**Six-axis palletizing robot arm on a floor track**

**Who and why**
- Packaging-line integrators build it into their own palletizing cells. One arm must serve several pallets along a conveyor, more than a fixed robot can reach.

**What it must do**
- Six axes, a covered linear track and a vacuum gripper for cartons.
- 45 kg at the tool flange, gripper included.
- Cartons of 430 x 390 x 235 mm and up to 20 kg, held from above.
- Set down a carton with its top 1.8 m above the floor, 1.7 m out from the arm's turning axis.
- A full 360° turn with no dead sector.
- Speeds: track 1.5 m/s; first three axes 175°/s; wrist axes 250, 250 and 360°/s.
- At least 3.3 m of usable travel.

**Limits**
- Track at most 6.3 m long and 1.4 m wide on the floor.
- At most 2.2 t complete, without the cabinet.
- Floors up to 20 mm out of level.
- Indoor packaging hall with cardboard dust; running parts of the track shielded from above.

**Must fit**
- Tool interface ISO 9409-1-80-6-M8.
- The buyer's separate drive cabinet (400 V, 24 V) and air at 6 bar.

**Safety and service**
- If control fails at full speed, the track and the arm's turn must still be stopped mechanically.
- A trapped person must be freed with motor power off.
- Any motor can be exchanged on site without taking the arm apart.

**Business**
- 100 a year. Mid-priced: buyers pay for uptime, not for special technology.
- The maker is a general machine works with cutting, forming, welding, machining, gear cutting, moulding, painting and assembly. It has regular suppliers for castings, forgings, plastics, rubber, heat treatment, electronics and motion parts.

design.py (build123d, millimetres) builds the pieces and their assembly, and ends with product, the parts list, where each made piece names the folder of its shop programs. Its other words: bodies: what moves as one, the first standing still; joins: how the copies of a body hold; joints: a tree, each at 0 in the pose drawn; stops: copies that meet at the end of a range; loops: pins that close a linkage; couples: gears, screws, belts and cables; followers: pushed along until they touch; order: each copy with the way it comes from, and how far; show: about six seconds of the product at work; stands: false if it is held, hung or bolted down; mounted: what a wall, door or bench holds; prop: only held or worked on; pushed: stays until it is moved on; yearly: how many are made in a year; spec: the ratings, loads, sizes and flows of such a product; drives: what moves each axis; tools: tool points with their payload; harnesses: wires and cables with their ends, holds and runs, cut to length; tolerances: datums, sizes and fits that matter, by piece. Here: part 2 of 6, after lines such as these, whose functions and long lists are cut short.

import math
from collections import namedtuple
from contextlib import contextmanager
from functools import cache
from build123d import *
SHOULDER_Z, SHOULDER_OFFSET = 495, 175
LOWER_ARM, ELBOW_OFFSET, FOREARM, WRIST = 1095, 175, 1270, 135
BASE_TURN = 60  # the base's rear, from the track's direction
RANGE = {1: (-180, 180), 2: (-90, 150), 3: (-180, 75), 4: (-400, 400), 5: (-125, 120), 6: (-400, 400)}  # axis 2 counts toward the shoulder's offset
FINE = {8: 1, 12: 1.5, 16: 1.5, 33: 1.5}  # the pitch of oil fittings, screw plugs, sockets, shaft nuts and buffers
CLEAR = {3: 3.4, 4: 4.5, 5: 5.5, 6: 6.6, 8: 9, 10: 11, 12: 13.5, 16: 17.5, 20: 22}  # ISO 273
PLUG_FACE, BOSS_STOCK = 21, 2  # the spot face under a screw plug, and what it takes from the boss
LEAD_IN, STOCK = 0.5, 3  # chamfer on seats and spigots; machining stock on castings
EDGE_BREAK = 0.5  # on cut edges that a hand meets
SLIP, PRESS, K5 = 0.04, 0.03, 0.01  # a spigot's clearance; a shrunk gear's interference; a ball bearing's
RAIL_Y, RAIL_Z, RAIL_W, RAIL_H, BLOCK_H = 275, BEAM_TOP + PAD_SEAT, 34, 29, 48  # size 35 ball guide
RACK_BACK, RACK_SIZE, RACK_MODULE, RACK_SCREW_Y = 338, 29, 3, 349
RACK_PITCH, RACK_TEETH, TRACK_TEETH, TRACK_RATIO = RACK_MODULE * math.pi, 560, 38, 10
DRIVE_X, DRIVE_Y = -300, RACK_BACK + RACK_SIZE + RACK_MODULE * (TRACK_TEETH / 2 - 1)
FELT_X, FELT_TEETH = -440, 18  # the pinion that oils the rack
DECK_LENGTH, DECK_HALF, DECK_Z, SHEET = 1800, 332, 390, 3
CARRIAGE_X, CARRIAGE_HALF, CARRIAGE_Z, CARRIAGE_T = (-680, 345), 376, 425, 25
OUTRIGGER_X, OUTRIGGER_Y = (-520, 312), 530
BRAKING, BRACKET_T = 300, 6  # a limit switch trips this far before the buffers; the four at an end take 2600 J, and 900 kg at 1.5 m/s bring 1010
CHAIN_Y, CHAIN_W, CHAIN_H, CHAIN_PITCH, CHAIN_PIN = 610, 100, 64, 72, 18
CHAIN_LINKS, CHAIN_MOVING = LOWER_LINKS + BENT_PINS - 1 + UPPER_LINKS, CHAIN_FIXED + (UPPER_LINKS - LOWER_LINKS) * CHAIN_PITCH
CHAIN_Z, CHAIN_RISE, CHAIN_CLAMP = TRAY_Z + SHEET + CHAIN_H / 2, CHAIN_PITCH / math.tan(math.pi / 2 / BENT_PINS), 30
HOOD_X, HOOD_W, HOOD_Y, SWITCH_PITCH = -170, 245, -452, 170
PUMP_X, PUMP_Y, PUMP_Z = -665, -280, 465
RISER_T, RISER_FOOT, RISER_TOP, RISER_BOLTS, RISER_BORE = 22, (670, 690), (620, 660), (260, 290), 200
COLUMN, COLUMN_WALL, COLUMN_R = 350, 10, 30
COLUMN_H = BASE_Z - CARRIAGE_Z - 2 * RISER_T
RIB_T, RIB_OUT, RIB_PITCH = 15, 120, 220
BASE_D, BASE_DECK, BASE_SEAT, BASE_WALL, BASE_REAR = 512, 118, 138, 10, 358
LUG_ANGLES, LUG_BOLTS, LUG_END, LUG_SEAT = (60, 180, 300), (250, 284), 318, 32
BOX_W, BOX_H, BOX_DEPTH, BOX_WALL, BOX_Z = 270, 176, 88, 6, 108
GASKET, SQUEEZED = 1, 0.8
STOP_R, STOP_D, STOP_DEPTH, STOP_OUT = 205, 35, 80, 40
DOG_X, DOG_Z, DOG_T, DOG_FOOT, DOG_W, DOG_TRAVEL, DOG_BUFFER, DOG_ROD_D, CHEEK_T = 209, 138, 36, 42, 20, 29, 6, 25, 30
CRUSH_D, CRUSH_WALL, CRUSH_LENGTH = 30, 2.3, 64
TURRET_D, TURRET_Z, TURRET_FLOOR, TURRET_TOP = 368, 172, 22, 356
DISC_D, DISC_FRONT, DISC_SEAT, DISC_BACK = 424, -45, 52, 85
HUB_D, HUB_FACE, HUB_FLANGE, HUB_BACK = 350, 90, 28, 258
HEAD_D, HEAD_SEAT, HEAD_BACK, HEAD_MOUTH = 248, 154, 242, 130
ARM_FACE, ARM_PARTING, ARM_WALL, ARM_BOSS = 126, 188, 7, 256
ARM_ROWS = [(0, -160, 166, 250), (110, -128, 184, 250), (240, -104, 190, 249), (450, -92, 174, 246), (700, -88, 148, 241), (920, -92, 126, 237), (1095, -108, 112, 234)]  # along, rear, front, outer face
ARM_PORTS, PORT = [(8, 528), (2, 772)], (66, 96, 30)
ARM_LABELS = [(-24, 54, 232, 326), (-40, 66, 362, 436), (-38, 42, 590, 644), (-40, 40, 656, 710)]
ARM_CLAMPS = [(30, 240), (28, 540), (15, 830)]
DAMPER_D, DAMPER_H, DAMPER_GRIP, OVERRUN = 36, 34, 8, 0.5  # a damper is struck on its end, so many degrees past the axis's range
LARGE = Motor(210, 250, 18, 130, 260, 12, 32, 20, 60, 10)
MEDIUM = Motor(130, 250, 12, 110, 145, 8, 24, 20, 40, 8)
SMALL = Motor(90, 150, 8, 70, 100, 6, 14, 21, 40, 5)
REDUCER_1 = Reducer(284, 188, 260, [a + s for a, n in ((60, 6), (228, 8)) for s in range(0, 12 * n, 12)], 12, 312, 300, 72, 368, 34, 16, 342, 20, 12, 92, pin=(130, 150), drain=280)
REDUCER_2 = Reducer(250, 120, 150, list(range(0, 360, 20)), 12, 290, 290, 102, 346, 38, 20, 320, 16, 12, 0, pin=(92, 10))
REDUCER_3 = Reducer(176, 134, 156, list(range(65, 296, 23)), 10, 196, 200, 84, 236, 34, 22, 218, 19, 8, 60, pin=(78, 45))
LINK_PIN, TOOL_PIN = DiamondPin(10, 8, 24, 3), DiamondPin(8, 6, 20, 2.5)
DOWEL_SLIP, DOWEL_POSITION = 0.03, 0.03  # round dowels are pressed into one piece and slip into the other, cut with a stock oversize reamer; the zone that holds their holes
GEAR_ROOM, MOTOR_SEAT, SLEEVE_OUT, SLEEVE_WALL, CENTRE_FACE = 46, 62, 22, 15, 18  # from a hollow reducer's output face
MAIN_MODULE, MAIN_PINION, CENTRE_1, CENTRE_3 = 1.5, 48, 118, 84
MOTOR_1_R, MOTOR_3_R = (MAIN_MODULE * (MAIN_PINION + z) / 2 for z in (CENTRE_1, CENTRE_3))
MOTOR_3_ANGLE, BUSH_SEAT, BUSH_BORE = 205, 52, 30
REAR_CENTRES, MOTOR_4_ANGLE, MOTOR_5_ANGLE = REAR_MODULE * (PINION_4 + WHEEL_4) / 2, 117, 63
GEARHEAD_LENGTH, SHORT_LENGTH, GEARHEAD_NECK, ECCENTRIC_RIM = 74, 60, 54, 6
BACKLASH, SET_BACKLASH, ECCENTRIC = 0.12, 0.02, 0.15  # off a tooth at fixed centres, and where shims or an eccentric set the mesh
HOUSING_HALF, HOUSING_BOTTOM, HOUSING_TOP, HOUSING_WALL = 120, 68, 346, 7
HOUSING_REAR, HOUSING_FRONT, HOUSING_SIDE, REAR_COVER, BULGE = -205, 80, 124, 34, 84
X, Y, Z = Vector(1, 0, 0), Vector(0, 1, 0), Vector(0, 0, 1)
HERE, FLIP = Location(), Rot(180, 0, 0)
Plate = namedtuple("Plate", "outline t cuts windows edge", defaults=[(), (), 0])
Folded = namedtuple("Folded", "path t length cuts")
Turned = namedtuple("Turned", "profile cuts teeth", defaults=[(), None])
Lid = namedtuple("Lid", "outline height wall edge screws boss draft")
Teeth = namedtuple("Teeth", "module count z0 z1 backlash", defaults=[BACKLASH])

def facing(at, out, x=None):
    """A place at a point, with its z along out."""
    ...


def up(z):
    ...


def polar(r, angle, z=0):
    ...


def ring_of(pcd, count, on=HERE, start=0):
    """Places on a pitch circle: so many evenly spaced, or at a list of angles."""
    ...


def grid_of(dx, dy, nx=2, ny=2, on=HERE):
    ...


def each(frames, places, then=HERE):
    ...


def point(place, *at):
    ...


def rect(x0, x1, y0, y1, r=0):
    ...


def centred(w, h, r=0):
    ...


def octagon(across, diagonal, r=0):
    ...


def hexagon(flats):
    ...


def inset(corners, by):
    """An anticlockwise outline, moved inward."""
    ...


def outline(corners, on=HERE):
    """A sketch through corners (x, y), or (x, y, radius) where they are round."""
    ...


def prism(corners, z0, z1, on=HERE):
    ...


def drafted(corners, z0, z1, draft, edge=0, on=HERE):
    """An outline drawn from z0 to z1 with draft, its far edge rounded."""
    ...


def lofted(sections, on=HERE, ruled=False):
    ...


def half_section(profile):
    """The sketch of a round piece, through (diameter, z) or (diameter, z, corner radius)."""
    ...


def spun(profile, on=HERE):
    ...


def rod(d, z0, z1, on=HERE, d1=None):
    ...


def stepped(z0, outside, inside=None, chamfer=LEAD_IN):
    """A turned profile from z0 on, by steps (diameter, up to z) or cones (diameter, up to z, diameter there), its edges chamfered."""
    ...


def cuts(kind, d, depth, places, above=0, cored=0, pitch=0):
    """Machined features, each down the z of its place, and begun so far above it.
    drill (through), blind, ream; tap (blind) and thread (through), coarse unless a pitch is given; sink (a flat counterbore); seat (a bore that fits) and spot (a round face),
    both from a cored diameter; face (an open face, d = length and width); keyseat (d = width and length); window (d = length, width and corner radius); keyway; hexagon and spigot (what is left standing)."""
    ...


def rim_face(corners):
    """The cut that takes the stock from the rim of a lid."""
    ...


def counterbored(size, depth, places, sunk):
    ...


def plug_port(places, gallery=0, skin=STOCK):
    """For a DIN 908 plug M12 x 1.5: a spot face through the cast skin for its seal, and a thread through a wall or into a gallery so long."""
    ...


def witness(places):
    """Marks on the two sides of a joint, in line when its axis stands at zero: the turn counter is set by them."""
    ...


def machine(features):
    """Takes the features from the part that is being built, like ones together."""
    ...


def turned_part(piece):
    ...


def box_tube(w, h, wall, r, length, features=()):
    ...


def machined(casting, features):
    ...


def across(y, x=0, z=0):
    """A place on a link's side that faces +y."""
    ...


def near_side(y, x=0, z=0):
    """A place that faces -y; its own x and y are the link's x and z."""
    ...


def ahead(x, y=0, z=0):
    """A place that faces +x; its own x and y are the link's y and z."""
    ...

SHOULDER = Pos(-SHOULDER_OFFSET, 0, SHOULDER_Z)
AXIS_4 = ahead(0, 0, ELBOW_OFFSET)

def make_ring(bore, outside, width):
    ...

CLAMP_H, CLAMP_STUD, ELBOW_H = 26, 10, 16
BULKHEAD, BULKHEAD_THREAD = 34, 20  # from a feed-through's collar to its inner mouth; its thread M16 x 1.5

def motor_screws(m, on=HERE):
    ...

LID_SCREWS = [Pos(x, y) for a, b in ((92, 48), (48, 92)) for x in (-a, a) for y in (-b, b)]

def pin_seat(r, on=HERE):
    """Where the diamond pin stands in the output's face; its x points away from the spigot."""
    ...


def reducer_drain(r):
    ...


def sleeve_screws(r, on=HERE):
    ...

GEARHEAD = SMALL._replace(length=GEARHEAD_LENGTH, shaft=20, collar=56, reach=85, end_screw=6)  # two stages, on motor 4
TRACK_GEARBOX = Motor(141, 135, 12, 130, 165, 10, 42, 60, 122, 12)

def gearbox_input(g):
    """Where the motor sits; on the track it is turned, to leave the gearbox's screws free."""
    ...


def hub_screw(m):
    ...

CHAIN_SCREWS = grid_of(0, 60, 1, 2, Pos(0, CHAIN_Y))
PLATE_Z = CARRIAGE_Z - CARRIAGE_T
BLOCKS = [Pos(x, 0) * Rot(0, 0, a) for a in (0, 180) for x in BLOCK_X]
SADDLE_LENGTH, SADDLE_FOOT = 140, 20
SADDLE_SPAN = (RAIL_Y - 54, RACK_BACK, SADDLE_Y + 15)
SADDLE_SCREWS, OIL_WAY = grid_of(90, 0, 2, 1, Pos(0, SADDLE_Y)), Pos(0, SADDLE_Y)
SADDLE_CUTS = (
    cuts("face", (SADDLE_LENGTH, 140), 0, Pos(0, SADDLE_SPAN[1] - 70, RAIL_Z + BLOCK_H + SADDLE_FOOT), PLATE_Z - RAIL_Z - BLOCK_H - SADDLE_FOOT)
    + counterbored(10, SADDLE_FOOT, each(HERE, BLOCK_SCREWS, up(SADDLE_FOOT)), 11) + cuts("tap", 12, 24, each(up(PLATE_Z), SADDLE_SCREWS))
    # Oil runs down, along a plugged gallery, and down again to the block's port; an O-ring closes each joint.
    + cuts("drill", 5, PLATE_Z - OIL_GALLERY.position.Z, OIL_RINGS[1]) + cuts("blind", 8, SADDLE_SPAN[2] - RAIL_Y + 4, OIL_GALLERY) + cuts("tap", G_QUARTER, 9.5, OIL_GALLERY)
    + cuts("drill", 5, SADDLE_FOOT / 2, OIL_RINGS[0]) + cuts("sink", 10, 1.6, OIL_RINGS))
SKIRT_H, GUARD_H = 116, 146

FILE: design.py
SKIRT_SCREWS = grid_of(235, 0, 5, 1, near_side(-CARRIAGE_HALF, sum(CARRIAGE_X) / 2, PLATE_Z + CARRIAGE_T / 2))
GUARD_SCREWS = grid_of(250, 0, 4, 1, across(OUTRIGGER_Y, sum(OUTRIGGER_X) / 2, PLATE_Z + CARRIAGE_T / 2))
AT_SKIRT, AT_GUARD = (facing((0, 0, CARRIAGE_Z - h / 2), Y, Z) for h in (SKIRT_H, GUARD_H))  # a skirt is bent about upright lines
SKIRT = Folded([(CARRIAGE_X[1] + 5, 22 - CARRIAGE_HALF), (CARRIAGE_X[1] + 5, -CARRIAGE_HALF), (CARRIAGE_X[0] - 5, -CARRIAGE_HALF), (CARRIAGE_X[0] - 5, 22 - CARRIAGE_HALF)], SHEET, SKIRT_H,
               cuts("drill", CLEAR[6], 0, each(AT_SKIRT.inverse(), SKIRT_SCREWS), SHEET))
DRIVE_GUARD = Folded([(OUTRIGGER_X[0] - 1, CARRIAGE_HALF + 8), (OUTRIGGER_X[0] - 1, OUTRIGGER_Y), (OUTRIGGER_X[1] + 1, OUTRIGGER_Y), (OUTRIGGER_X[1] + 1, CARRIAGE_HALF + 8)], SHEET, GUARD_H,
                     cuts("drill", CLEAR[6], 0, each(AT_GUARD.inverse(), GUARD_SCREWS), SHEET))
GUARD_FLOOR = Plate(rect(OUTRIGGER_X[0] - 4, OUTRIGGER_X[1] + 4, CARRIAGE_HALF + 5, OUTRIGGER_Y + SHEET, 6), SHEET)  # keeps fingers from the pinion
AT_HOOD = Pos(HOOD_X, 0, CARRIAGE_Z)
HOOD_SCREWS = grid_of(180, 0, 2, 1, Pos(0, -364))
SWITCHES = grid_of(SWITCH_PITCH, 0, 2, 1, near_side(HOOD_Y, 0, -110))
SWITCH_SCREWS = [Pos(-10, 20), Pos(10, 20), Pos(0, -25)]
SWITCH_HOOD = Folded([(HOOD_Y, -155), (HOOD_Y, 0), (-352, 0)], SHEET, HOOD_W, cuts("drill", CLEAR[6], 0, HOOD_SCREWS + each(SWITCHES, SWITCH_SCREWS), SHEET))
AT_CHAIN_BRACKET, AT_PUMP_BRACKET = Pos(CHAIN_MOVING, 0, CARRIAGE_Z), Pos(PUMP_X + 45, PUMP_Y, CARRIAGE_Z)
CHAIN_SHELF = CHAIN_Z + CHAIN_RISE - CHAIN_H / 2 - CARRIAGE_Z
CHAIN_BRACKET_SCREWS, PUMP_BRACKET_SCREWS = grid_of(60, 0, 2, 1, Pos(0, 480)), grid_of(70, 0, 2, 1, Pos(0, 125))
CHAIN_BRACKET = Folded([(460, 0), (525, 0), (525, CHAIN_SHELF - BRACKET_T), (CHAIN_Y + 55, CHAIN_SHELF - BRACKET_T)], BRACKET_T, 100,
                       cuts("drill", CLEAR[8], 0, CHAIN_BRACKET_SCREWS, BRACKET_T) + cuts("thread", 6, BRACKET_T, each(up(CHAIN_SHELF), CHAIN_SCREWS)))
AT_PUMP = Pos(PUMP_X, PUMP_Y, PUMP_Z)
PUMP_SCREWS = grid_of(70, 0, 2, 1, across(85, 45, 205))
PUMP_BRACKET = Folded([(145, BRACKET_T), (85 + BRACKET_T, BRACKET_T), (85 + BRACKET_T, 262)], BRACKET_T, 110,
                      cuts("drill", CLEAR[8], 0, PUMP_BRACKET_SCREWS + each(AT_PUMP_BRACKET.inverse() * AT_PUMP, PUMP_SCREWS), BRACKET_T))
AT_DISTRIBUTOR, DISTRIBUTOR_SCREWS = Pos(-470, -60, CARRIAGE_Z), grid_of(0, 84, 1, 2)
AT_DRIVE = Pos(DRIVE_X, DRIVE_Y, CARRIAGE_Z) * FLIP
AT_FELT = Pos(FELT_X, RACK_BACK + RACK_SIZE + RACK_MODULE * (FELT_TEETH / 2 - 1), CARRIAGE_Z) * FLIP
FELT_END, FELT_INLET = CARRIAGE_Z - RAIL_Z, up(-4) * FLIP
FELT_SPAN = (FELT_END - RACK_SIZE + 0.2, FELT_END - 0.2)
FELT_AXLE = Turned(  # oil runs down its bore, and out of a cross hole into the felt
    stepped(-4, [(20 + PRESS, CARRIAGE_T), (24, FELT_END - RACK_SIZE), (12 - SLIP, FELT_END)]),
    cuts("blind", 7, 76, FELT_INLET) + cuts("drill", 5, 55, up(FELT_END)) + cuts("drill", 3, 12, ahead(6, 0, FELT_END - 16)) + cuts("tap", 8, 8, FELT_INLET, pitch=FINE[8]) + cuts("tap", 6, 11, up(FELT_END)))
FELT_PINION = Turned(stepped(FELT_SPAN[0], [(RACK_MODULE * (FELT_TEETH + 2), FELT_SPAN[1])], [(12, FELT_SPAN[1])]), (), Teeth(RACK_MODULE, FELT_TEETH, *FELT_SPAN))
RISER_SCREWS = [p for p in grid_of(*RISER_BOLTS, 3, 3) if p.position.length]
CARRIAGE_CLAMPS = [Pos(-385, -200) * Rot(0, 0, 90), Pos(-385, 240) * Rot(0, 0, 90), Pos(60, 466)]
ON_PLATE = up(-PLATE_Z)
CARRIAGE_PLATE = Plate(
    [(CARRIAGE_X[0], -CARRIAGE_HALF, 5), (CARRIAGE_X[1], -CARRIAGE_HALF, 5), (CARRIAGE_X[1], CARRIAGE_HALF, 5), (OUTRIGGER_X[1], CARRIAGE_HALF, 5),
     (OUTRIGGER_X[1], OUTRIGGER_Y, 6), (OUTRIGGER_X[0], OUTRIGGER_Y, 6), (OUTRIGGER_X[0], CARRIAGE_HALF, 5), (CARRIAGE_X[0], CARRIAGE_HALF, 5)], CARRIAGE_T,
    cuts("drill", TRACK_GEARBOX.pilot + 1, 0, Pos(DRIVE_X, DRIVE_Y), CARRIAGE_T)  # the gearbox shifts in it to set the backlash
    + cuts("drill", CLEAR[12], 0, each(BLOCKS, SADDLE_SCREWS), CARRIAGE_T) + cuts("thread", 20, 0, RISER_SCREWS, CARRIAGE_T)
    + cuts("face", (CARRIAGE_X[1] - CARRIAGE_X[0], CARRIAGE_HALF + OUTRIGGER_Y + 4), 0, each(Pos(sum(CARRIAGE_X) / 2, (OUTRIGGER_Y - CARRIAGE_HALF) / 2), [FLIP, up(CARRIAGE_T)]), 2.5)
    + cuts("thread", 10, 0, motor_screws(TRACK_GEARBOX, Pos(DRIVE_X, DRIVE_Y)), CARRIAGE_T) + cuts("thread", 8, 0, CARRIAGE_CLAMPS, CARRIAGE_T)
    # An oil way is tapped from above only, and leaves a flat face for the saddle's O-ring.
    + cuts("tap", 8, 10, each(BLOCKS, [OIL_WAY], up(CARRIAGE_T)), pitch=FINE[8]) + cuts("drill", 4, 0, each(BLOCKS, [OIL_WAY]), CARRIAGE_T) + cuts("ream", 20, CARRIAGE_T, ON_PLATE * AT_FELT * FLIP)
    + cuts("tap", 8, 16, each(ON_PLATE * AT_CHAIN_BRACKET, CHAIN_BRACKET_SCREWS) + each(ON_PLATE * AT_PUMP_BRACKET, PUMP_BRACKET_SCREWS))
    + cuts("tap", 6, 13, each(ON_PLATE, SKIRT_SCREWS + GUARD_SCREWS + each(AT_HOOD, HOOD_SCREWS) + each(AT_DISTRIBUTOR, DISTRIBUTOR_SCREWS))), edge=EDGE_BREAK)
TRACK_PINION = Turned(stepped(TRACK_GEARBOX.collar, [(70, 93), (RACK_MODULE * (TRACK_TEETH + 2), 123)], [(TRACK_GEARBOX.shaft, 123)]),
                      cuts("keyway", TRACK_GEARBOX.shaft, 63, up(123)), Teeth(RACK_MODULE, TRACK_TEETH, 93, 123))
BASE_BOLTS = [polar(r, a) for r in LUG_BOLTS for a in LUG_ANGLES]
BASE_SLEEVES, SLEEVE_D = [BASE_BOLTS[0], BASE_BOLTS[2]], 24
ON_RISER = up(RISER_T) * Rot(0, 0, BASE_TURN)
# The riser's foot and top are faced after welding.
RISER_FOOT_PLATE = Plate(centred(*RISER_FOOT, 20), RISER_T, rim_face(centred(*RISER_FOOT)) + cuts("drill", CLEAR[20], RISER_T, each(HERE, RISER_SCREWS, FLIP)) + cuts("drill", RISER_BORE, 0, HERE, RISER_T), edge=EDGE_BREAK)
RISER_TOP_PLATE = Plate(centred(*RISER_TOP, 30), RISER_T, cuts("face", (RISER_TOP[0], RISER_TOP[1] + 4), 0, up(RISER_T), STOCK) + cuts("drill", RISER_BORE, RISER_T, ON_RISER)
                        + cuts("seat", SLEEVE_D, 4, each(ON_RISER, BASE_SLEEVES)) + cuts("thread", 16, RISER_T, each(ON_RISER, BASE_BOLTS)), edge=EDGE_BREAK)
RISER_RIB = Plate(rect(COLUMN / 2, COLUMN / 2 + RIB_OUT, 0, COLUMN_H), RIB_T)
GUIDE_SLEEVE = Turned(stepped(-4, [(SLEEVE_D - SLIP, 8)], [(17, 8)]))


def make_saddle():
    with BuildPart() as saddle:
        extrude(outline(rect(-SADDLE_LENGTH / 2, SADDLE_LENGTH / 2, SADDLE_SPAN[0], SADDLE_SPAN[2]), up(PLATE_Z)), PLATE_Z - RAIL_Z - BLOCK_H, dir=-Z)
        machine(SADDLE_CUTS)
    return saddle.part


def make_riser_column():
    return box_tube(COLUMN, COLUMN, COLUMN_WALL, COLUMN_R, COLUMN_H)


PUMP_OUTLET, OIL_PORTS = ahead(118, 50, 180), grid_of(15, 0, 5, 1, facing((-23, 0, 12), -X)) + [ahead(23, 0, 12)]
SWITCH_CUTS, PUMP_CUTS = cuts("tap", 6, 12, SWITCH_SCREWS), cuts("thread", 8, 12, PUMP_SCREWS)


def make_limit_switch():
    with BuildPart() as switch:
        extrude(outline(rect(-20, 20, -72, 32, 3)), 42, dir=-Z)
        add(rod(12, 0, 10, across(32, 0, -24)))
        machine(SWITCH_CUTS)
    return switch.part


def make_lubricator_tank():
    with BuildPart() as tank:
        add(drafted(centred(190, 150, 22), 172, 0, 1.5, 8))
    return tank.part


def make_lubricator_head():
    with BuildPart() as head:
        add(drafted(centred(212, 168, 16), 172, 190, 3, 4))
        add(drafted(rect(-92, 92, -76, 22, 10), 186, 352, 1, 6))
        add(prism(rect(-95, 95, 73, 85, 2), 176, 222))  # mounting ear
        add(prism(rect(-78, 30, 232, 300, 4), -4, 2, near_side(-76)), mode=Mode.SUBTRACT)
        add(rod(10, -14, 0, PUMP_OUTLET))
        machine(PUMP_CUTS)
    return head.part


def make_lubricator_keypad():
    with BuildPart() as keypad:
        add(prism(rect(-78, 30, 232, 300, 4), -4, 0, near_side(-76)))
        add([rod(12, 0, 1.5, p) for p in grid_of(24, 0, 4, 1, near_side(-76, -24, 248))])
    return keypad.part


def make_lubricator_gauge():
    with BuildPart() as gauge:
        add(rod(12, 190, 240, Pos(10, 48)))
        add(spun(stepped(-12, [(52, 14)], [(0, 11), (46, 14)], 1), ahead(10, 50, 258)))
    return gauge.part


def make_lubricator_cap():
    with BuildPart() as cap:
        add(spun(stepped(190, [(34, 198), (44, 212)], chamfer=2), Pos(72, 47)))
    return cap.part


def make_oil_distributor():
    with BuildPart() as block:
        extrude(outline(centred(22, 100, 2)), 20, dir=Z)
        add([rod(9, -12, 0, p) for p in OIL_PORTS])
        machine(cuts("drill", CLEAR[6], 0, DISTRIBUTOR_SCREWS, 20))
    return block.part


# ================================================================ base: x points to its rear
AXIS_1 = up(TURRET_Z)  # the output face of the reducer
BASE_BACK = ahead(BASE_REAR, 0, BOX_Z)
BOX_OUTLINE, BOX_SCREWS = centred(BOX_W, BOX_H, 16), grid_of(BOX_W - 26, BOX_H - 26)
BOX_MOUTH = [(x * a, y * b, 8) for x, y, flip in ((1, -1, 1), (1, 1, -1), (-1, 1, 1), (-1, -1, -1)) for a, b in ((98, 80), (127, 51))[::flip]]
BASE_CLAMP, BASE_PLUG = Pos(275, 0, 20), polar(207, REDUCER_1.drain, BASE_DECK)
BASE_GALLERY = AXIS_1 * reducer_drain(REDUCER_1) * Rot(197, 0, 0)  # from the reducer's drain port to the plug, where old oil is drawn off
CHEEK_Y = DOG_FOOT / 2 + DOG_TRAVEL + DOG_BUFFER + CRUSH_LENGTH
DOG_ROD, DOG_ROD_LENGTH = across(CHEEK_Y + CHEEK_T, DOG_X, DOG_Z), 2 * (CHEEK_Y + CHEEK_T)
CHEEK_TOP = DOG_Z + 27
ROD_LOCKS = grid_of(0, 2 * CHEEK_Y + CHEEK_T, 1, 2, Pos(DOG_X, 0, DOG_Z + (DOG_ROD_D - SLIP) / 2))  # where set screws bear on the rod
BASE_CUTS = (
    cuts("spot", 170, 0, [polar(248, a) * FLIP for a in LUG_ANGLES], STOCK) + cuts("seat", SLEEVE_D, 9, each(HERE, BASE_SLEEVES, FLIP))
    + cuts("spot", 384, 0, up(BASE_SEAT), STOCK, REDUCER_1.body - 8) + cuts("seat", REDUCER_1.body, 30, up(BASE_SEAT), cored=REDUCER_1.body - 2 * STOCK)
    + cuts("sink", 32, 0, each(up(LUG_SEAT), BASE_BOLTS), STOCK) + cuts("drill", CLEAR[16], 0, BASE_BOLTS, LUG_SEAT)
    + cuts("thread", 12, 30, ring_of(REDUCER_1.pcd, REDUCER_1.count, up(BASE_SEAT))) + cuts("drill", 6, 56, BASE_GALLERY, 2) + cuts("sink", PLUG_FACE, 0, BASE_PLUG, STOCK) + cuts("tap", 12, 16, BASE_PLUG, pitch=FINE[12])
    + cuts("thread", 8, 12, BASE_CLAMP * up(-12) * FLIP) + cuts("thread", 6, 1, ROD_LOCKS, CHEEK_TOP - ROD_LOCKS[0].position.Z) + cuts("ream", DOG_ROD_D, DOG_ROD_LENGTH, DOG_ROD) + witness(Pos(250, 0, 205))
    + cuts("face", (320, 210), 0, BASE_BACK, STOCK) + cuts("thread", 6, 16, each(BASE_BACK, BOX_SCREWS)))


@cache
def base_casting():
    lugs = [Rot(0, 0, a) for a in LUG_ANGLES]
    foot = [(196, -59, 8), (LUG_END, -38, 34), (LUG_END, 38, 34), (196, 59, 8)]
    with BuildPart() as room:
        revolve(half_section([(0, 0), (BASE_D - 2 * BASE_WALL, 0), (BASE_D - 2 * BASE_WALL, 18), (454, 92, 10), (428, BASE_DECK - BASE_WALL, 10), (0, BASE_DECK - BASE_WALL)]), Axis.Z)
        add(prism(rect(-140, 140, 20, 195, 12), 242, BASE_REAR - 16, ahead(0)))
        add(prism(rect(-130, 130, 20, 104, 12), 150, 244, ahead(0)))
        add(prism(BOX_MOUTH, -20, STOCK + 1, BASE_BACK))
        add(rod(REDUCER_1.body - 2 * STOCK, 100, 150))
        add(drafted(rect(154, 250, -14, 14, 6), BASE_DECK, 90, 2, 4, Rot(0, 0, REDUCER_1.drain)), mode=Mode.SUBTRACT)  # boss round the gallery
    with BuildPart() as base:
        revolve(half_section([(0, 8), (BASE_D, 8, 3), (BASE_D, 20, 10), (474, 96, 10), (440, BASE_DECK, 8), (378, BASE_DECK, 4), (374, BASE_SEAT + STOCK), (0, BASE_SEAT + STOCK)]), Axis.Z)
        add(drafted(rect(230, BASE_REAR + 20, -153, 153, 16), 8, 205, 1, 12).cut(prism(centred(400, 400), STOCK, 40, BASE_BACK)))  # connector housing
        add(drafted(rect(150, 260, -152, 152, 10), 9, BASE_DECK - 1, 1, 6))
        add([prism([(184, BASE_DECK - 2), (218, BASE_DECK - 2), (184, BASE_SEAT - 1)], -4, 4, Rot(0, 0, a) * near_side(0)) for a in range(54, 307, 18)])  # ribs
        add(Solid.revolve(half_section([(496, 22), (510, 22), (509, 34), (490, 72), (484, 75), (470, 75)]), 28, Axis.Z).moved(Rot(0, 0, 233)))  # pad for the name plate
        add(rod(30, -6, BOSS_STOCK, BASE_PLUG, 27))
        add([prism([(DOG_X - 36, BASE_DECK - 9), (250, BASE_DECK - 9), (250, CHEEK_TOP), (DOG_X - 20, CHEEK_TOP, 12)], 0, CHEEK_T, near_side(y)) for y in (-CHEEK_Y, CHEEK_Y + CHEEK_T)])  # the dog's cheeks
        add(room.part, mode=Mode.SUBTRACT)
        add([lofted([(-STOCK, foot), (48, inset(foot, 2)), (134, [(200, -42, 8), (232, -36, 12), (232, 36, 12), (200, 42, 8)])], lug, True) for lug in lugs])
        add([drafted(rect(218, LUG_END - 7, -28, 28, 27), 150, LUG_SEAT + STOCK, 1.5, 5, lug) for lug in lugs], mode=Mode.SUBTRACT)
    return base.part


def make_base():
    return machined(base_casting(), BASE_CUTS)


# The dog slides on its rod, along y, between two buffers; the stop pin meets its horn. Behind each buffer a steel tube bears the drive's force,
# and in an overrun folds before the pin, the dog or the rod gives way. It is then renewed.
DOG_HEIGHTS = (-19, 16, 33)  # foot, shoulders, horn
DOG_CUTS = (cuts("face", (DOG_T + 10, 70), 0, [Pos(0, side * (DOG_W / 2 + 35), DOG_HEIGHTS[1]) for side in (-1, 1)], DOG_HEIGHTS[2] - DOG_HEIGHTS[1])
            + cuts("ream", DOG_ROD_D + 0.1, DOG_FOOT, across(DOG_FOOT / 2)))


def make_stop_dog():
    with BuildPart() as dog:
        extrude(outline(centred(DOG_T, DOG_FOOT), up(DOG_HEIGHTS[0])), DOG_HEIGHTS[2] - DOG_HEIGHTS[0], dir=Z)
        machine(DOG_CUTS)
    return dog.part


def make_crush_tube():
    return make_ring(CRUSH_D - 2 * CRUSH_WALL, CRUSH_D, CRUSH_LENGTH)


BOX_GASKET = Plate(BOX_OUTLINE, GASKET, cuts("drill", CLEAR[6], 0, BOX_SCREWS, GASKET), [BOX_MOUTH])

# The connection box, from its rim
BOX = Lid(BOX_OUTLINE, BOX_DEPTH, BOX_WALL, 8, BOX_SCREWS, 18, 1.5)
BOX_OUT, BOX_IN = up(BOX_DEPTH), up(BOX_DEPTH - BOX_WALL)
STANDOFF, BOARD_T = 10, 1.6
MEASURING_SIZE, BRAKE_SIZE = (130, 68), (88, 68)
MEASURING_AT, BRAKE_AT = (BOX_IN * Pos(x, 28, -STANDOFF) * FLIP for x in (-48, 68))
MEASURING_HOLES, BRAKE_HOLES = (grid_of(w - 9, h - 9) for w, h in (MEASURING_SIZE, BRAKE_SIZE))
BUTTON_FIELD = Pos(0, -10)
BUTTONS = grid_of(22, 20, 3, 2, BUTTON_FIELD)
POWER_SOCKET, SIGNAL_SOCKET, TOOL_SOCKET, AIR_INLET = (BOX_OUT * Pos(x, y) for x, y in ((52, -46), (-32, -46), (-100, -24), (-100, -56)))
POWER_SCREWS, POWER_WINDOW, SIGNAL_SCREWS = grid_of(103, 32), (82, 35, 5), grid_of(20, 20)  # bulkhead housing of size 16B, DIN EN 175301-801
GUARD_AT, GUARD_T, GUARD_HOLES = BRAKE_AT * BUTTON_FIELD * FLIP * up(STANDOFF + BOX_WALL), 12, grid_of(76, 0, 2, 1)
BUTTON_GUARD = Plate(centred(88, 48, 6), GUARD_T,  # the buttons lie 8 deep in holes that only a finger enters
                     cuts("drill", 16, 0, each(BUTTON_FIELD.inverse(), BUTTONS), GUARD_T) + cuts("drill", CLEAR[4], 0, GUARD_HOLES, GUARD_T))
BATTERY, BATTERY_SCREWS = BOX_IN * Pos(-68, -44) * FLIP, grid_of(0, 56, 1, 2)
BOX_EARTH = BOX_IN * Pos(114, -17) * FLIP
BOX_CUTS = (
    rim_face(BOX_OUTLINE) + counterbored(6, BOX_DEPTH, each(BOX_OUT, BOX_SCREWS), 50) + cuts("window", POWER_WINDOW, BOX_WALL + 0.5, POWER_SOCKET) + cuts("drill", 20, BOX_WALL, SIGNAL_SOCKET)
    + cuts("thread", 4, BOX_WALL, each(POWER_SOCKET, POWER_SCREWS) + each(GUARD_AT, GUARD_HOLES)) + cuts("thread", 16, BOX_WALL, [AIR_INLET, TOOL_SOCKET], pitch=FINE[16])
    + cuts("thread", 5, BOX_WALL, BOX_EARTH * FLIP * up(BOX_WALL))
    + cuts("thread", 3, BOX_WALL, each(SIGNAL_SOCKET, SIGNAL_SCREWS) + each(BATTERY, BATTERY_SCREWS, FLIP * up(BOX_WALL))
           + each(HERE, each(MEASURING_AT, MEASURING_HOLES) + each(BRAKE_AT, BRAKE_HOLES), FLIP * up(STANDOFF + BOX_WALL)))
    + cuts("drill", 9, BOX_WALL, each(BRAKE_AT, BUTTONS, FLIP * up(STANDOFF + BOX_WALL))))
MEASURING_BOARD = Plate(centred(*MEASURING_SIZE), BOARD_T, cuts("drill", 3.2, 0, MEASURING_HOLES, BOARD_T))
BRAKE_BOARD = Plate(centred(*BRAKE_SIZE), BOARD_T, cuts("drill", 3.2, 0, BRAKE_HOLES, BOARD_T))


def lid_casting(piece):
    """A cast cup on its rim, with a column inside for each screw."""
    corners, height, wall, edge, screws, boss, draft = piece
    with BuildPart() as room:
        add(drafted(inset(corners, wall), -STOCK, height - wall, draft, max(edge - wall, 3)))
        add([rod(boss, -STOCK, height, p, boss + height / 12) for p in screws], mode=Mode.SUBTRACT)
    with BuildPart() as lid:
        add(drafted(corners, -STOCK, height, draft, edge))
        add(room.part.solids().sort_by(SortBy.VOLUME)[-1], mode=Mode.SUBTRACT)
    return lid.part


def make_connection_box():
    return machined(lid_casting(BOX), BOX_CUTS)


STANDOFF_CUTS = cuts("tap", 3, 7, up(STANDOFF))


def make_standoff():
    with BuildPart() as standoff:
        extrude(outline(hexagon(5.5)), STANDOFF, dir=Z)
        add(rod(3, -5, 0))
        machine(STANDOFF_CUTS)
    return standoff.part


def make_brake_button():
    with BuildPart() as button:
        extrude(outline(centred(12, 12, 1)), 9, dir=Z)
        revolve(half_section(stepped(8, [(7, 19)])), Axis.Z)
    return button.part


def make_button_boot():
    face = STANDOFF + BOX_WALL
    return turned_part(Turned([(d, face + z) for d, z in ((8, -4), (9.5, -4), (9.5, 0), (13, 0), (13, 1), (10.5, 4.2), (0, 4.2), (0, 3.1), (8, 3.1))]))


def make_battery():
    with BuildPart() as battery:
        extrude(outline(centred(30, 64, 4)), 3, dir=Z)
        add(drafted(centred(30, 48, 6), 3, 20, 1, 4))
        machine(cuts("drill", CLEAR[3], 0, BATTERY_SCREWS, 3))
    return battery.part


def make_power_socket():
    with BuildPart() as socket:
        extrude(outline(centred(114, 43, 4)), 4, dir=Z)
        extrude(outline(centred(93, 41, 5)), 22, dir=Z)
        extrude(outline(inset(centred(*POWER_WINDOW), 1)), 10, dir=-Z)
        machine(cuts("drill", CLEAR[4], 0, POWER_SCREWS, 4))
    return socket.part


def make_signal_socket():
    with BuildPart() as socket:
        extrude(outline(centred(27, 27, 3)), 3, dir=Z)
        revolve(half_section(stepped(-10, [(19.5, 0), (21, 18)])), Axis.Z)
        machine(cuts("drill", CLEAR[3], 0, SIGNAL_SCREWS, 3))
    return socket.part


def make_tool_socket():
    with BuildPart() as socket:
        revolve(half_section(stepped(-BULKHEAD, [(12, -BULKHEAD_THREAD), (16, 0), (12, 14)])), Axis.Z)
        extrude(outline(hexagon(19)), 4, dir=Z)
    return socket.part


# ================================================================ the gearing of axes 1 and 3
def centre_gear(r, teeth):
    top = SLEEVE_OUT + CENTRE_FACE
    return Turned(stepped(SLEEVE_OUT, [(MAIN_MODULE * (teeth + 2), top)], [(r.bore + 4, top)]), counterbored(5, CENTRE_FACE, sleeve_screws(r, up(CENTRE_FACE)), 6), Teeth(MAIN_MODULE, teeth, SLEEVE_OUT, top))


def cable_tube(r, bushed=False):
    inside = [(BUSH_SEAT, 6 - r.depth), (BUSH_BORE + 6, MOTOR_SEAT - 18), (BUSH_SEAT, MOTOR_SEAT)] if bushed else [(r.bore - 10, MOTOR_SEAT)]
    return Turned(stepped(-r.depth - 12, [(r.bore - 2, GEAR_ROOM), (r.bore - 4 + 3 * PRESS, MOTOR_SEAT)], inside))


def gear_room_cuts(r, motor_r, on, floor):
    """The seats that a link has on a hollow reducer: output face, gear room, cable tube, motor, screws and pin."""
    motor = on * Pos(motor_r, 0, MOTOR_SEAT)
    return (cuts("spot", r.output + 26, 0, on * FLIP, STOCK, r.spigot - 8) + cuts("seat", r.spigot, GEAR_ROOM, on * FLIP, cored=r.spigot - 2 * STOCK)
            + cuts("spot", r.spigot - 4, 0, on * up(GEAR_ROOM) * FLIP, STOCK, r.bore - 12) + cuts("seat", r.bore - 4, MOTOR_SEAT + STOCK + 1 - GEAR_ROOM, on * up(GEAR_ROOM) * FLIP, cored=r.bore - 10)
            + cuts("spot", 170, 0, motor, STOCK, 72) + cuts("seat", MEDIUM.pilot, 5, motor, cored=74) + cuts("spot", 80, 52, motor)
            + cuts("tap", 8, 15, motor_screws(MEDIUM, motor)) + cuts("ream", LINK_PIN.head, LINK_PIN.length / 2 + 1, pin_seat(r, on) * FLIP)
            + cuts("sink", 21, 0, ring_of(r.ring, r.ring_angles, on * up(floor)), STOCK) + cuts("drill", CLEAR[r.ring_screw], floor, each(HERE, ring_of(r.ring, r.ring_angles, on), FLIP)))


def gear_room_cores(r, motor_r, on):
    return [rod(r.spigot - 2 * STOCK, -5, GEAR_ROOM - STOCK, on), rod(r.bore - 10, 0, MOTOR_SEAT + 5, on), rod(74, 14, MOTOR_SEAT + 5, on * Pos(motor_r, 0))]


CENTRE_GEAR_1, CENTRE_GEAR_3 = centre_gear(REDUCER_1, CENTRE_1), centre_gear(REDUCER_3, CENTRE_3)
CABLE_TUBE_1, CABLE_TUBE_3 = cable_tube(REDUCER_1), cable_tube(REDUCER_3, True)

# A liner keeps the twisting bundle off the steel of tube 1; a guide closes the tube's top round it, so that no finger enters.
LINER_D, LINER_END, GUIDE_HOLE = REDUCER_1.bore - 10 + 3 * PRESS, -REDUCER_1.depth - 12, 38
TUBE_LINER = Turned([(72, LINER_END - 1, 6), (80, LINER_END - 5), (84, LINER_END - 5), (86, LINER_END - 4), (86, LINER_END), (LINER_D, LINER_END), (LINER_D, MOTOR_SEAT - 14), (LINER_D - 2, MOTOR_SEAT - 13), (72, MOTOR_SEAT - 13)])
CABLE_GUIDE = Turned([(GUIDE_HOLE, MOTOR_SEAT - 7, 10), (GUIDE_HOLE + 10, MOTOR_SEAT - 12), (LINER_D - 2, MOTOR_SEAT - 12), (LINER_D, MOTOR_SEAT - 11), (LINER_D, MOTOR_SEAT), (87, MOTOR_SEAT), (87, MOTOR_SEAT + 7), (85, MOTOR_SEAT + 8),
                      (GUIDE_HOLE + 10, MOTOR_SEAT + 8), (GUIDE_HOLE, MOTOR_SEAT + 3, 10)])


def pinion(m, module, teeth, backlash=BACKLASH):
    end = m.reach + 1
    return Turned(stepped(m.collar, [(module * (teeth + 2), end)], [(m.shaft, end)]), cuts("keyway", m.shaft, end - m.collar, up(end)), Teeth(module, teeth, m.collar, end, backlash))


MOTOR_PINION = pinion(MEDIUM, MAIN_MODULE, MAIN_PINION)

# ================================================================ frame
AXIS_2, MOTOR_2 = SHOULDER * across(HUB_FACE), SHOULDER * across(DISC_FRONT)
STOP_SEAT = Pos(-STOP_R, 0, 196) * FLIP
STOP_LUG, DAMPER_R, DAMPER_Y = 21, 196, 105  # half the width of the lower arm's lug, and where it meets the dampers
ARM_ENDS = [(SHOULDER * Rot(0, side * OVERRUN - end, 0), side) for end, side in zip(RANGE[2], (1, -1))]
ABUTMENT = [(STOP_LUG + DAMPER_H, 173), (110, 145), (125, 168), (70, 217, 8), (STOP_LUG + DAMPER_H, 217)]
FRAME_DAMPERS = [end * facing((side * (STOP_LUG + DAMPER_H), DAMPER_Y, DAMPER_R), X * -side) for end, side in ARM_ENDS]
FRAME_PLUGS = [SHOULDER * Rot(0, a, 0) * near_side(y, 0, r) for a, y, r in ((-12, -38, 166), (130, -38, 166), (-100, -33, 186))]  # axis 2: fill, flush and level
NECK_DRAIN = Rot(0, 0, 200) * ahead(198, 0, 216)
TURRET_PLUGS = [Rot(0, 0, -37) * ahead(192, 0, z) * Rot(-20, 0, 0) for z in (216, 245)]  # axis 1: fill and vent
RIM_BOSSES = [SHOULDER * Rot(0, a, 0) * Pos(0, 14, DISC_D / 2 + 9) for a in (12, 38)]
RIM_SCREW = SHOULDER * Rot(0, -54, 0) * Pos(0, 14, DISC_D / 2 + 6)
NECK_CAP, NECK_CAP_SIZE = Pos(-252, -10, 283) * Rot(0, -130, 0), (56, 20, 10)
CHEEK_BEAD = [(-358, -18, 476), (-342, -25, 404), (-293, -28, 346), (-230, -42, 290), (-188, -55, 254), (-140, -56, 244)]  # runs from the disc's rim down the neck
FRAME_CLAMPS = [polar(175, 34, 385), Rot(0, 0, 72) * ahead(190, 0, 250) * Rot(0, 0, 15)]
FRAME_CUTS = (
    gear_room_cuts(REDUCER_1, MOTOR_1_R, AXIS_1, TURRET_FLOOR)
    + cuts("spot", 356, DISC_BACK - DISC_SEAT, SHOULDER * across(DISC_BACK), cored=350) + cuts("spot", 340, 0, SHOULDER * across(DISC_SEAT), STOCK, 282)
    + cuts("seat", REDUCER_2.body, 22, SHOULDER * across(DISC_SEAT), cored=REDUCER_2.body - 2 * STOCK)
    + cuts("thread", 12, 20, ring_of(REDUCER_2.pcd, REDUCER_2.count, SHOULDER * across(DISC_SEAT))) + cuts("tap", 8, 14, FRAME_DAMPERS)
    + cuts("spot", 306, 0, MOTOR_2 * FLIP, STOCK, 120) + cuts("seat", LARGE.pilot, 18, MOTOR_2 * FLIP, cored=LARGE.pilot - 2 * STOCK) + cuts("thread", 12, 17, motor_screws(LARGE, MOTOR_2 * FLIP))
    + plug_port(FRAME_PLUGS, skin=12) + plug_port(NECK_DRAIN, 46) + plug_port(TURRET_PLUGS, 109) + witness([Pos(222, 0, 205), SHOULDER * Pos(0, DISC_BACK - 8, DISC_D / 2)])
    + cuts("bore", STOP_D, STOP_DEPTH, STOP_SEAT, 1) + cuts("tap", 10, 24, STOP_SEAT * up(-STOP_DEPTH)) + cuts("tap", 8, 12, FRAME_CLAMPS) + cuts("tap", 10, 10, RIM_BOSSES)
    + cuts("tap", 5, 9.5, RIM_SCREW))
NECK_ROWS = [(192, rect(-170, -98, -70, 72, 30)), (250, rect(-220, -94, -68, 78, 34)), (320, rect(-280, -72, -46, 80, 34)), (410, rect(-345, -16, -16, 78, 30))]


@cache
def frame_casting():
    disc, floor, top = SHOULDER * across(0), TURRET_Z + TURRET_FLOOR + STOCK, TURRET_Z + MOTOR_SEAT + STOCK
    with BuildPart() as frame:
        revolve(half_section([(0, TURRET_Z - STOCK), (300, TURRET_Z - STOCK), (304, TURRET_Z + 1), (TURRET_D + 4, TURRET_Z + 1, 5), (TURRET_D - 8, 215, 60), (TURRET_D - 4, TURRET_TOP, 4),
                              (TURRET_D - 24, TURRET_TOP, 4), (TURRET_D - 30, floor, 8), (212, floor, 4), (208, top, 6), (0, top)]), Axis.Z)
        add(prism([(-130, TURRET_TOP + 1), (20, 294, 200), (200, 294), (200, TURRET_TOP + 1)], -200, 200, ahead(0)), mode=Mode.SUBTRACT)  # the rim falls under the lower arm
        add([rod(29, -96, BOSS_STOCK, p, 28) for p in TURRET_PLUGS])
        add(prism(centred(176, 150, 20), top, TURRET_TOP + 1, Pos(MOTOR_1_R, 0)), mode=Mode.SUBTRACT)
        add(rod(174, top, TURRET_TOP + 1, Pos(MOTOR_1_R, 0)), mode=Mode.SUBTRACT)
        add(prism(octagon(138, 162, 12), TURRET_Z + 2, top, Pos(MOTOR_1_R, 0)))  # the motor's pad
        add(lofted(NECK_ROWS))
        add(spun([(0, DISC_FRONT - STOCK), (298, DISC_FRONT - STOCK), (302, -38), (360, -38), (364, -44, 2), (384, -44, 8), (DISC_D, -6, 40), (DISC_D, DISC_BACK, 3), (0, DISC_BACK)], disc))
        add(rod(312, -200, DISC_FRONT - STOCK, disc), mode=Mode.SUBTRACT)
        add(rod(60, -104, 0, STOP_SEAT * Pos(3, 0), 54))
        over_screws = spun(stepped(TURRET_TOP, [(REDUCER_1.ring + 25, SHOULDER_Z)], [(REDUCER_1.ring - 25, SHOULDER_Z)], 0))
        add([prism([(side * x, *rest) for x, *rest in ABUTMENT], -DAMPER_Y - DAMPER_D / 2, -60, end * near_side(0)) - over_screws for end, side in ARM_ENDS])
        add([rod(32, -24, BOSS_STOCK, NECK_DRAIN, 26)] + [rod(32, -12, 0, p, 24) for p in RIM_BOSSES])
        add([rod(19, -9, 0, RIM_SCREW, 14), drafted(inset(centred(*NECK_CAP_SIZE), -6), -12, 0, 10, on=NECK_CAP)])
        bead = Edge.make_spline([Vector(p) for p in CHEEK_BEAD])
        add(Solid.make_loft([Wire.make_circle(20, Plane(bead @ t, x_dir=(bead % t).cross(Y).cross(bead % t), z_dir=bead % t)) for t in (0, 0.2, 0.4, 0.6, 0.8, 1)]))
        add(prism(centred(*NECK_CAP_SIZE), -4, 20, NECK_CAP), mode=Mode.SUBTRACT)
        add(prism(rect(174, 228, -10, 10, 4), 193, 205))  # pointer
        add([rod(28, -110, 0, FRAME_CLAMPS[0], 22), rod(30, -19, 0, FRAME_CLAMPS[1], 26)])
        add(lofted([(z + 18 * (k == 0), inset(corners, 13)) for k, (z, corners) in enumerate(NECK_ROWS)]).cut(rod(DISC_D - 10, 28, 90, disc), rod(66, -98, 0, STOP_SEAT), rod(400, -70, -20, disc)), mode=Mode.SUBTRACT)
        add(spun([(0, -60), (LARGE.pilot - 2 * STOCK, -60), (LARGE.pilot - 2 * STOCK, -28), (380, -28, 10), (DISC_D - 18, 0, 20), (DISC_D - 18, DISC_SEAT - 20, 8), (REDUCER_2.body - 2 * STOCK, DISC_SEAT - 20),
                  (REDUCER_2.body - 2 * STOCK, DISC_SEAT + STOCK), (350, DISC_SEAT + STOCK), (350, 100), (0, 100)], disc), mode=Mode.SUBTRACT)
        add(gear_room_cores(REDUCER_1, MOTOR_1_R, AXIS_1), mode=Mode.SUBTRACT)
        add(rod(28, -13, -3, FRAME_PLUGS[2]))
        add(rod(26, -STOP_DEPTH - 36, -STOP_DEPTH, STOP_SEAT, 32))  # keeps the hole for the stop pin's screw out of the oil
    return frame.part


def make_frame():
    return machined(frame_casting(), FRAME_CUTS)


MOTOR_LID = Lid(octagon(LARGE.frame, LARGE.pcd - 2 * LARGE.screw, 14), 30, 5, 6, LID_SCREWS, 20, 2)
MOTOR_LID_CUTS = rim_face(MOTOR_LID.outline) + counterbored(5, MOTOR_LID.height, each(up(MOTOR_LID.height), LID_SCREWS), 5)
STOP_PIN = Turned(stepped(-STOP_DEPTH, [(STOP_D - SLIP, STOP_OUT)], [(CLEAR[10], STOP_OUT - 11), (18, STOP_OUT)]))


def make_motor_lid():
    return machined(lid_casting(MOTOR_LID), MOTOR_LID_CUTS)


# ================================================================ lower arm: z runs from the shoulder to the elbow
AXIS_3 = near_side(HOUSING_HALF) * Rot(0, 0, MOTOR_3_ANGLE)  # the reducer's output face, x toward the motor
HEAD = near_side(HEAD_SEAT, 0, LOWER_ARM)
HUB_SCREWS, HUB_COVER_SCREWS = ring_of(REDUCER_2.ring, REDUCER_2.ring_angles, across(HUB_FACE + HUB_FLANGE)), ring_of(224, 6)
HUB_COVER_SEAT = across(HUB_BACK - 8)
ARM_CLAMP_SEATS = [facing((x, ARM_BOSS, z), Y, Z) for x, z in ARM_CLAMPS]
ARM_PAD = facing((182, ARM_PARTING, 425), X, Z)
ARM_SCOOP = near_side(ARM_FACE, 112, 272)
ELBOW_STOPS = [facing((x, ARM_FACE + DAMPER_D / 2, LOWER_ARM - below), X * x, Y) for x, below in ((-92, 255), (124, 130))]  # the pads that the dampers of axis 3 meet
ARM_POINTER = facing((-HEAD_D / 2 - 16, ARM_FACE + 8, LOWER_ARM), -X)
ARM_CUTS = (
    cuts("spot", 270, 0, near_side(HUB_FACE), STOCK) + cuts("seat", REDUCER_2.spigot, 6, near_side(HUB_FACE)) + cuts("ream", LINK_PIN.head, HUB_FLANGE + 1, pin_seat(REDUCER_2, across(HUB_FACE)) * FLIP)
    + cuts("drill", CLEAR[12], HUB_FLANGE, each(HERE, HUB_SCREWS, up(-HUB_FLANGE) * FLIP)) + cuts("spot", 178, 0, across(HUB_FACE + HUB_FLANGE), STOCK, 100)
    + cuts("spot", 240, 0, HUB_COVER_SEAT, 8, 200) + cuts("thread", 5, 12, each(HUB_COVER_SEAT, HUB_COVER_SCREWS))
    + cuts("spot", HEAD_D + 4, 0, HEAD, STOCK, 190) + cuts("seat", REDUCER_3.body, 23, HEAD, cored=REDUCER_3.body - 2 * STOCK) + cuts("thread", 8, 22, ring_of(REDUCER_3.pcd, REDUCER_3.count, HEAD))
    + cuts("spot", 36, 0, ARM_CLAMP_SEATS, 2 * STOCK) + cuts("thread", 8, 26, ARM_CLAMP_SEATS + [ARM_PAD]) + witness([Pos(0, DISC_BACK + 12, DISC_D / 2 + 2), ARM_POINTER]))


def arm_section(row, wall=0):
    z, rear, front, back = row
    corners = [(rear + 3, ARM_FACE, 22), (front - 3, ARM_FACE, 52), (front, ARM_PARTING), (front - 3, back, 40), (rear + 3, back, 40), (rear, ARM_PARTING)]
    return z, inset(corners, wall)


def arm_skin():
    with BuildPart() as skin:
        add(lofted([arm_section(row) for row in ARM_ROWS]))
        add(spun([(0, HUB_FACE - STOCK), (258, HUB_FACE - STOCK), (262, HUB_FACE + 1), (HUB_D - 6, HUB_FACE + 1, 4), (HUB_D, ARM_PARTING), (HUB_D - 5, HUB_BACK, 32), (0, HUB_BACK)], across(0) * Rot(0, 0, 90)))
        add(rod(HEAD_D + 4, STOCK, 40, HEAD, HEAD_D + 8), mode=Mode.SUBTRACT)
        add(spun([(0, HEAD_SEAT - STOCK), (HEAD_D - 3, HEAD_SEAT - STOCK), (HEAD_D, ARM_PARTING), (HEAD_D - 4, HEAD_BACK, 28), (0, HEAD_BACK)], across(0, 0, LOWER_ARM) * Rot(0, 0, -90)))
        add(drafted(rect(-STOP_LUG - 0.3, STOP_LUG + 0.3, 150, DISC_D / 2 + 3, 6), -ARM_FACE - 4, -DISC_BACK - 4, 1, on=near_side(0)))  # stop lug
        for x, _, z in map(point, ELBOW_STOPS):
            add(drafted(rect(*sorted((x + math.copysign(0.5, x), x - math.copysign(56, x))), z - 24, z + 24, 5), -ARM_PARTING, -ARM_FACE - 1, 1, on=near_side(0)))
        add(drafted(rect(-HEAD_D / 2 - 17, 6 - HEAD_D / 2, -9, 9, 3), -ARM_PARTING, -HEAD_SEAT - 1, 1, on=near_side(0, 0, LOWER_ARM)))  # pointer
        add(drafted(rect(-HEAD_D / 2 - 16.4, -HEAD_D / 2 - 4, -8, 8, 3), -HEAD_SEAT - 2, -ARM_FACE - 1, 1, on=near_side(0, 0, LOWER_ARM)))
        add([drafted(rect(*pad, 8), -1, 1.5, 30, on=near_side(ARM_FACE)) for pad in ARM_LABELS])  # label pads
        add(spun([(0, -2), (52, -2, 14), (58, -20), (92, -20, 6), (100, 1), (0, 1)], ARM_SCOOP), mode=Mode.SUBTRACT)  # scoop round the calibration boss
        add(drafted(rect(0, 130, -50, 50, 4), 1, -20, 10, on=ARM_SCOOP).cut(rod(80, -21, 2, ARM_SCOOP)), mode=Mode.SUBTRACT)  # it runs out at the front edge
        add([rod(38, -22, 2, p, 28) for p in ARM_CLAMP_SEATS])
        add(prism([(-34, -27, 4), (34, -27, 4), (36, 0), (34, 27, 4), (-34, 27, 4), (-36, 0)], -13, 0, ARM_PAD))
    return skin.part


def arm_room():
    with BuildPart() as room:
        add(lofted([arm_section(row, ARM_WALL) for row in ARM_ROWS]))
        add(spun([(0, HUB_FACE + 10), (HUB_D - 20, HUB_FACE + 10, 8), (HUB_D - 16, HUB_BACK - ARM_WALL, 26), (0, HUB_BACK - ARM_WALL)], across(0) * Rot(0, 0, 90)))
        add(spun([(0, HEAD_SEAT), (HEAD_D - 15, HEAD_SEAT), (HEAD_D - 17, HEAD_BACK - ARM_WALL, 22), (0, HEAD_BACK - ARM_WALL)], across(0, 0, LOWER_ARM) * Rot(0, 0, -90)))
        add(spun([(0, 0), (220, 0), (172, HUB_FLANGE + STOCK), (124, HUB_FLANGE + STOCK), (106, 16, 6), (0, 16)], across(HUB_FACE)), mode=Mode.SUBTRACT)  # screw ring
        add([rod(240, -12, 10, HUB_COVER_SEAT, 262), rod(HEAD_D + 14, -22, 40, HEAD, HEAD_D + 26), rod(102, -27, 0, ARM_SCOOP, 116), drafted(rect(0, 130, -57, 57, 4), 0, -27, 10, on=ARM_SCOOP)], mode=Mode.SUBTRACT)
        add([rod(212, -14, 30, HUB_COVER_SEAT), rod(REDUCER_3.body - 2 * STOCK, -24, 10, HEAD), rod(HEAD_MOUTH, -110, -40, HEAD)])
        add([prism(centred(*PORT), -12, 10, near_side(ARM_FACE, x, z)) for x, z in ARM_PORTS])
    return room.part


@cache
def lower_arm_casting():
    with BuildPart() as arm:
        add(arm_skin())
        add(arm_room(), mode=Mode.SUBTRACT)
    return arm.part


def make_lower_arm():
    return machined(lower_arm_casting(), ARM_CUTS)


HUB_COVER = Plate(238, SHEET, cuts("drill", CLEAR[5], 0, HUB_COVER_SCREWS, SHEET))


def make_conduit_bush():
    """One in each end of cable tube 3 keeps the sleeved wires on the axis and off the steel; they fill 0.4 of its bore."""
    return turned_part(Turned(stepped(-16, [(BUSH_SEAT + 3 * PRESS, 0), (REDUCER_3.bore - 4, 4)], [(BUSH_BORE, 4)], 2)))


def make_neck_cap():
    with BuildPart() as cap:
        add(drafted(inset(centred(*NECK_CAP_SIZE), -0.5), -4, 1, 0, 1))
    return cap.part


def make_port_plug():
    with BuildPart() as plug:
        add(drafted(inset(centred(*PORT), -4), 0, 3, 20))
        extrude(outline(inset(centred(*PORT), -1)), ARM_WALL + 2, dir=-Z)
        extrude(outline(inset(centred(*PORT), 3)), ARM_WALL + 2, dir=-Z, mode=Mode.SUBTRACT)
    return plug.part


# ================================================================ arm housing: the elbow is its origin, x runs along the forearm
def housing_section(half, top):
    return [(-half, HOUSING_BOTTOM - ELBOW_OFFSET, 30), (half, HOUSING_BOTTOM - ELBOW_OFFSET, 30), (half, top - ELBOW_OFFSET, 42), (-half, top - ELBOW_OFFSET, 42)]


FRONT_SECTION, REAR_SECTION = housing_section(HOUSING_HALF - 1, HOUSING_TOP), housing_section(113, 330)
HOUSING_ROWS = [(HOUSING_REAR - STOCK, REAR_SECTION), (-60, housing_section(118, 348)), (HOUSING_FRONT + STOCK, FRONT_SECTION)]
SIDE_OUTLINE = [(-208, 36, 40), (-219, -56, 70), (-178, -138, 70), (-80, -168, 90), (58, -160, 36), (114, -50, 70), (108, 40, 60), (48, 129, 36)]
ELBOW_OUTLINE = [(-184, 36, 40), (-192, -56, 70), (-160, -120, 70), (-80, -142, 90), (48, -112, 36), (112, -46, 70), (108, 40, 60), (48, 129, 36)]
BULGE_OUTLINE = [(-191, 20, 34), (-201, -53, 60), (-165, -123, 60), (-77, -150, 70), (44, -143, 30), (32, 100, 30)]
SIDE_SCREWS = [Pos(x, y) for x, y in ((-203, -8), (-189, -94), (-125, -143), (-10, -154), (78, -98), (101, 0), (66, 84), (-85, 70))]
REAR_SCREWS = [Pos(s * x, y) for s in (-1, 1) for x, y in ((70, -96), (102, 30), (62, 144))]
CASE_SCREWS = [Pos(s * x, y) for s in (-1, 1) for x, y in ((58, -96), (107, -25), (108, 42), (108, 118), (42, 160))]
CASE_DOWELS = [Pos(-104, -56), Pos(104, -56)]
MOTOR_WINDOW = [(-50, -50, 8), (50, -50, 8), (50, 20, 8), (99, 54, 8), (99, 150, 10), (-99, 150, 10), (-99, 54, 8), (-50, 20, 8)]
HOUSING_FACE, HOUSING_BACK, SIDE_FACE = AXIS_4 * up(HOUSING_FRONT), AXIS_4 * up(HOUSING_REAR) * Rot(0, 180, 0), near_side(-HOUSING_SIDE)
OUTLET_PAD = Pos(-172, 0, 340)  # the inner mouths hang in the rear opening, between the plugs of motors 4 and 5
TOOL_OUTLET, AIR_OUTLET = grid_of(0, 28, 1, 2, OUTLET_PAD)
# A key reaches the shaft clamp of motor 4 through this plugged hole in the roof
KEY_HOLE = AXIS_4 * polar(REAR_CENTRES, MOTOR_4_ANGLE, HOUSING_FRONT - ECCENTRIC_RIM) * gearbox_input(GEARHEAD) * hub_screw(SMALL) * up(68)
EQUIPMENT_HOLES = [near_side(-HOUSING_HALF, x, z) for x, z in ((-42, 276), (-10, 252), (-10, 150), (18, 160))]
EQUIPMENT_BOSS, FEED_RIB = 20, 16  # from the face: an inner boss keeps each of these holes blind, and a rib from the front flange feeds it
# Behind the step for the motor plate a rib ties the front flange to the elbow's wall, and a web ties the rib to the gear room
FRONT_RIB, FRONT_WEB = [(56, 84), (88, 37), (106, 8), (106, 110), (56, 110)], [(42, 81), (88, 24), (104, 28), (58, 98)]
ELBOW_PAD = Rot(0, 27, 0) * ahead(125, -52)
ELBOW_PLUGS = [AXIS_3 * Pos(MOTOR_3_R + 32, 0) * FLIP, Rot(0, 9.5, 0) * ahead(118, 90)]  # axis 3: drain and fill
WIRE_REACH = 180  # from the cable tube's mouth to the clamp
AT_WIRE_BRACKET, WIRE_BRACKET_SCREWS, WIRE_CLAMP = AXIS_3 * up(MOTOR_SEAT + STOCK) * Rot(0, 0, -MOTOR_3_ANGLE), grid_of(16, 0, 2, 1, Pos(0, 54)), facing((0, CLAMP_H, WIRE_REACH), -Y, Z)
WIRE_BRACKET = Folded([(CLAMP_H, WIRE_REACH + 15), (CLAMP_H, 0), (64, 0)], BRACKET_T, 32,  # holds the wires on axis 3, at the end of their twisting length
                      cuts("drill", CLEAR[6], 0, WIRE_BRACKET_SCREWS, BRACKET_T) + cuts("thread", 8, BRACKET_T, WIRE_CLAMP))
HOUSING_CUTS = (
    gear_room_cuts(REDUCER_3, MOTOR_3_R, AXIS_3, MOTOR_SEAT) + cuts("face", (250, 290), 0, HOUSING_FACE * Pos(0, 36), 12)
    + cuts("face", (345, 310), 0, SIDE_FACE * Pos(-52, -20), STOCK) + cuts("face", (240, 272), 0, HOUSING_BACK * Pos(0, 24), STOCK)
    + cuts("tap", 8, 18, each(HOUSING_FACE, CASE_SCREWS)) + cuts("ream", 8 + DOWEL_SLIP, 11, each(HOUSING_FACE, CASE_DOWELS))
    + cuts("tap", 6, 12, each(HOUSING_BACK, REAR_SCREWS) + each(SIDE_FACE, SIDE_SCREWS)) + cuts("tap", 8, 12, EQUIPMENT_HOLES) + cuts("tap", 5, 8, near_side(-113, -193, 270), 2)
    + cuts("sink", 24, 0, [AIR_OUTLET, TOOL_OUTLET], STOCK) + cuts("thread", 16, 14, [AIR_OUTLET, TOOL_OUTLET], pitch=FINE[16]) + cuts("tap", 6, 12, each(AT_WIRE_BRACKET, WIRE_BRACKET_SCREWS))
    + plug_port([ELBOW_PLUGS[0], KEY_HOLE]) + plug_port(ELBOW_PLUGS[1], 54) + witness(across(115, -HEAD_D / 2 - 22))
    + cuts("tap", 6, 7, grid_of(56, 24, on=ELBOW_PAD)))
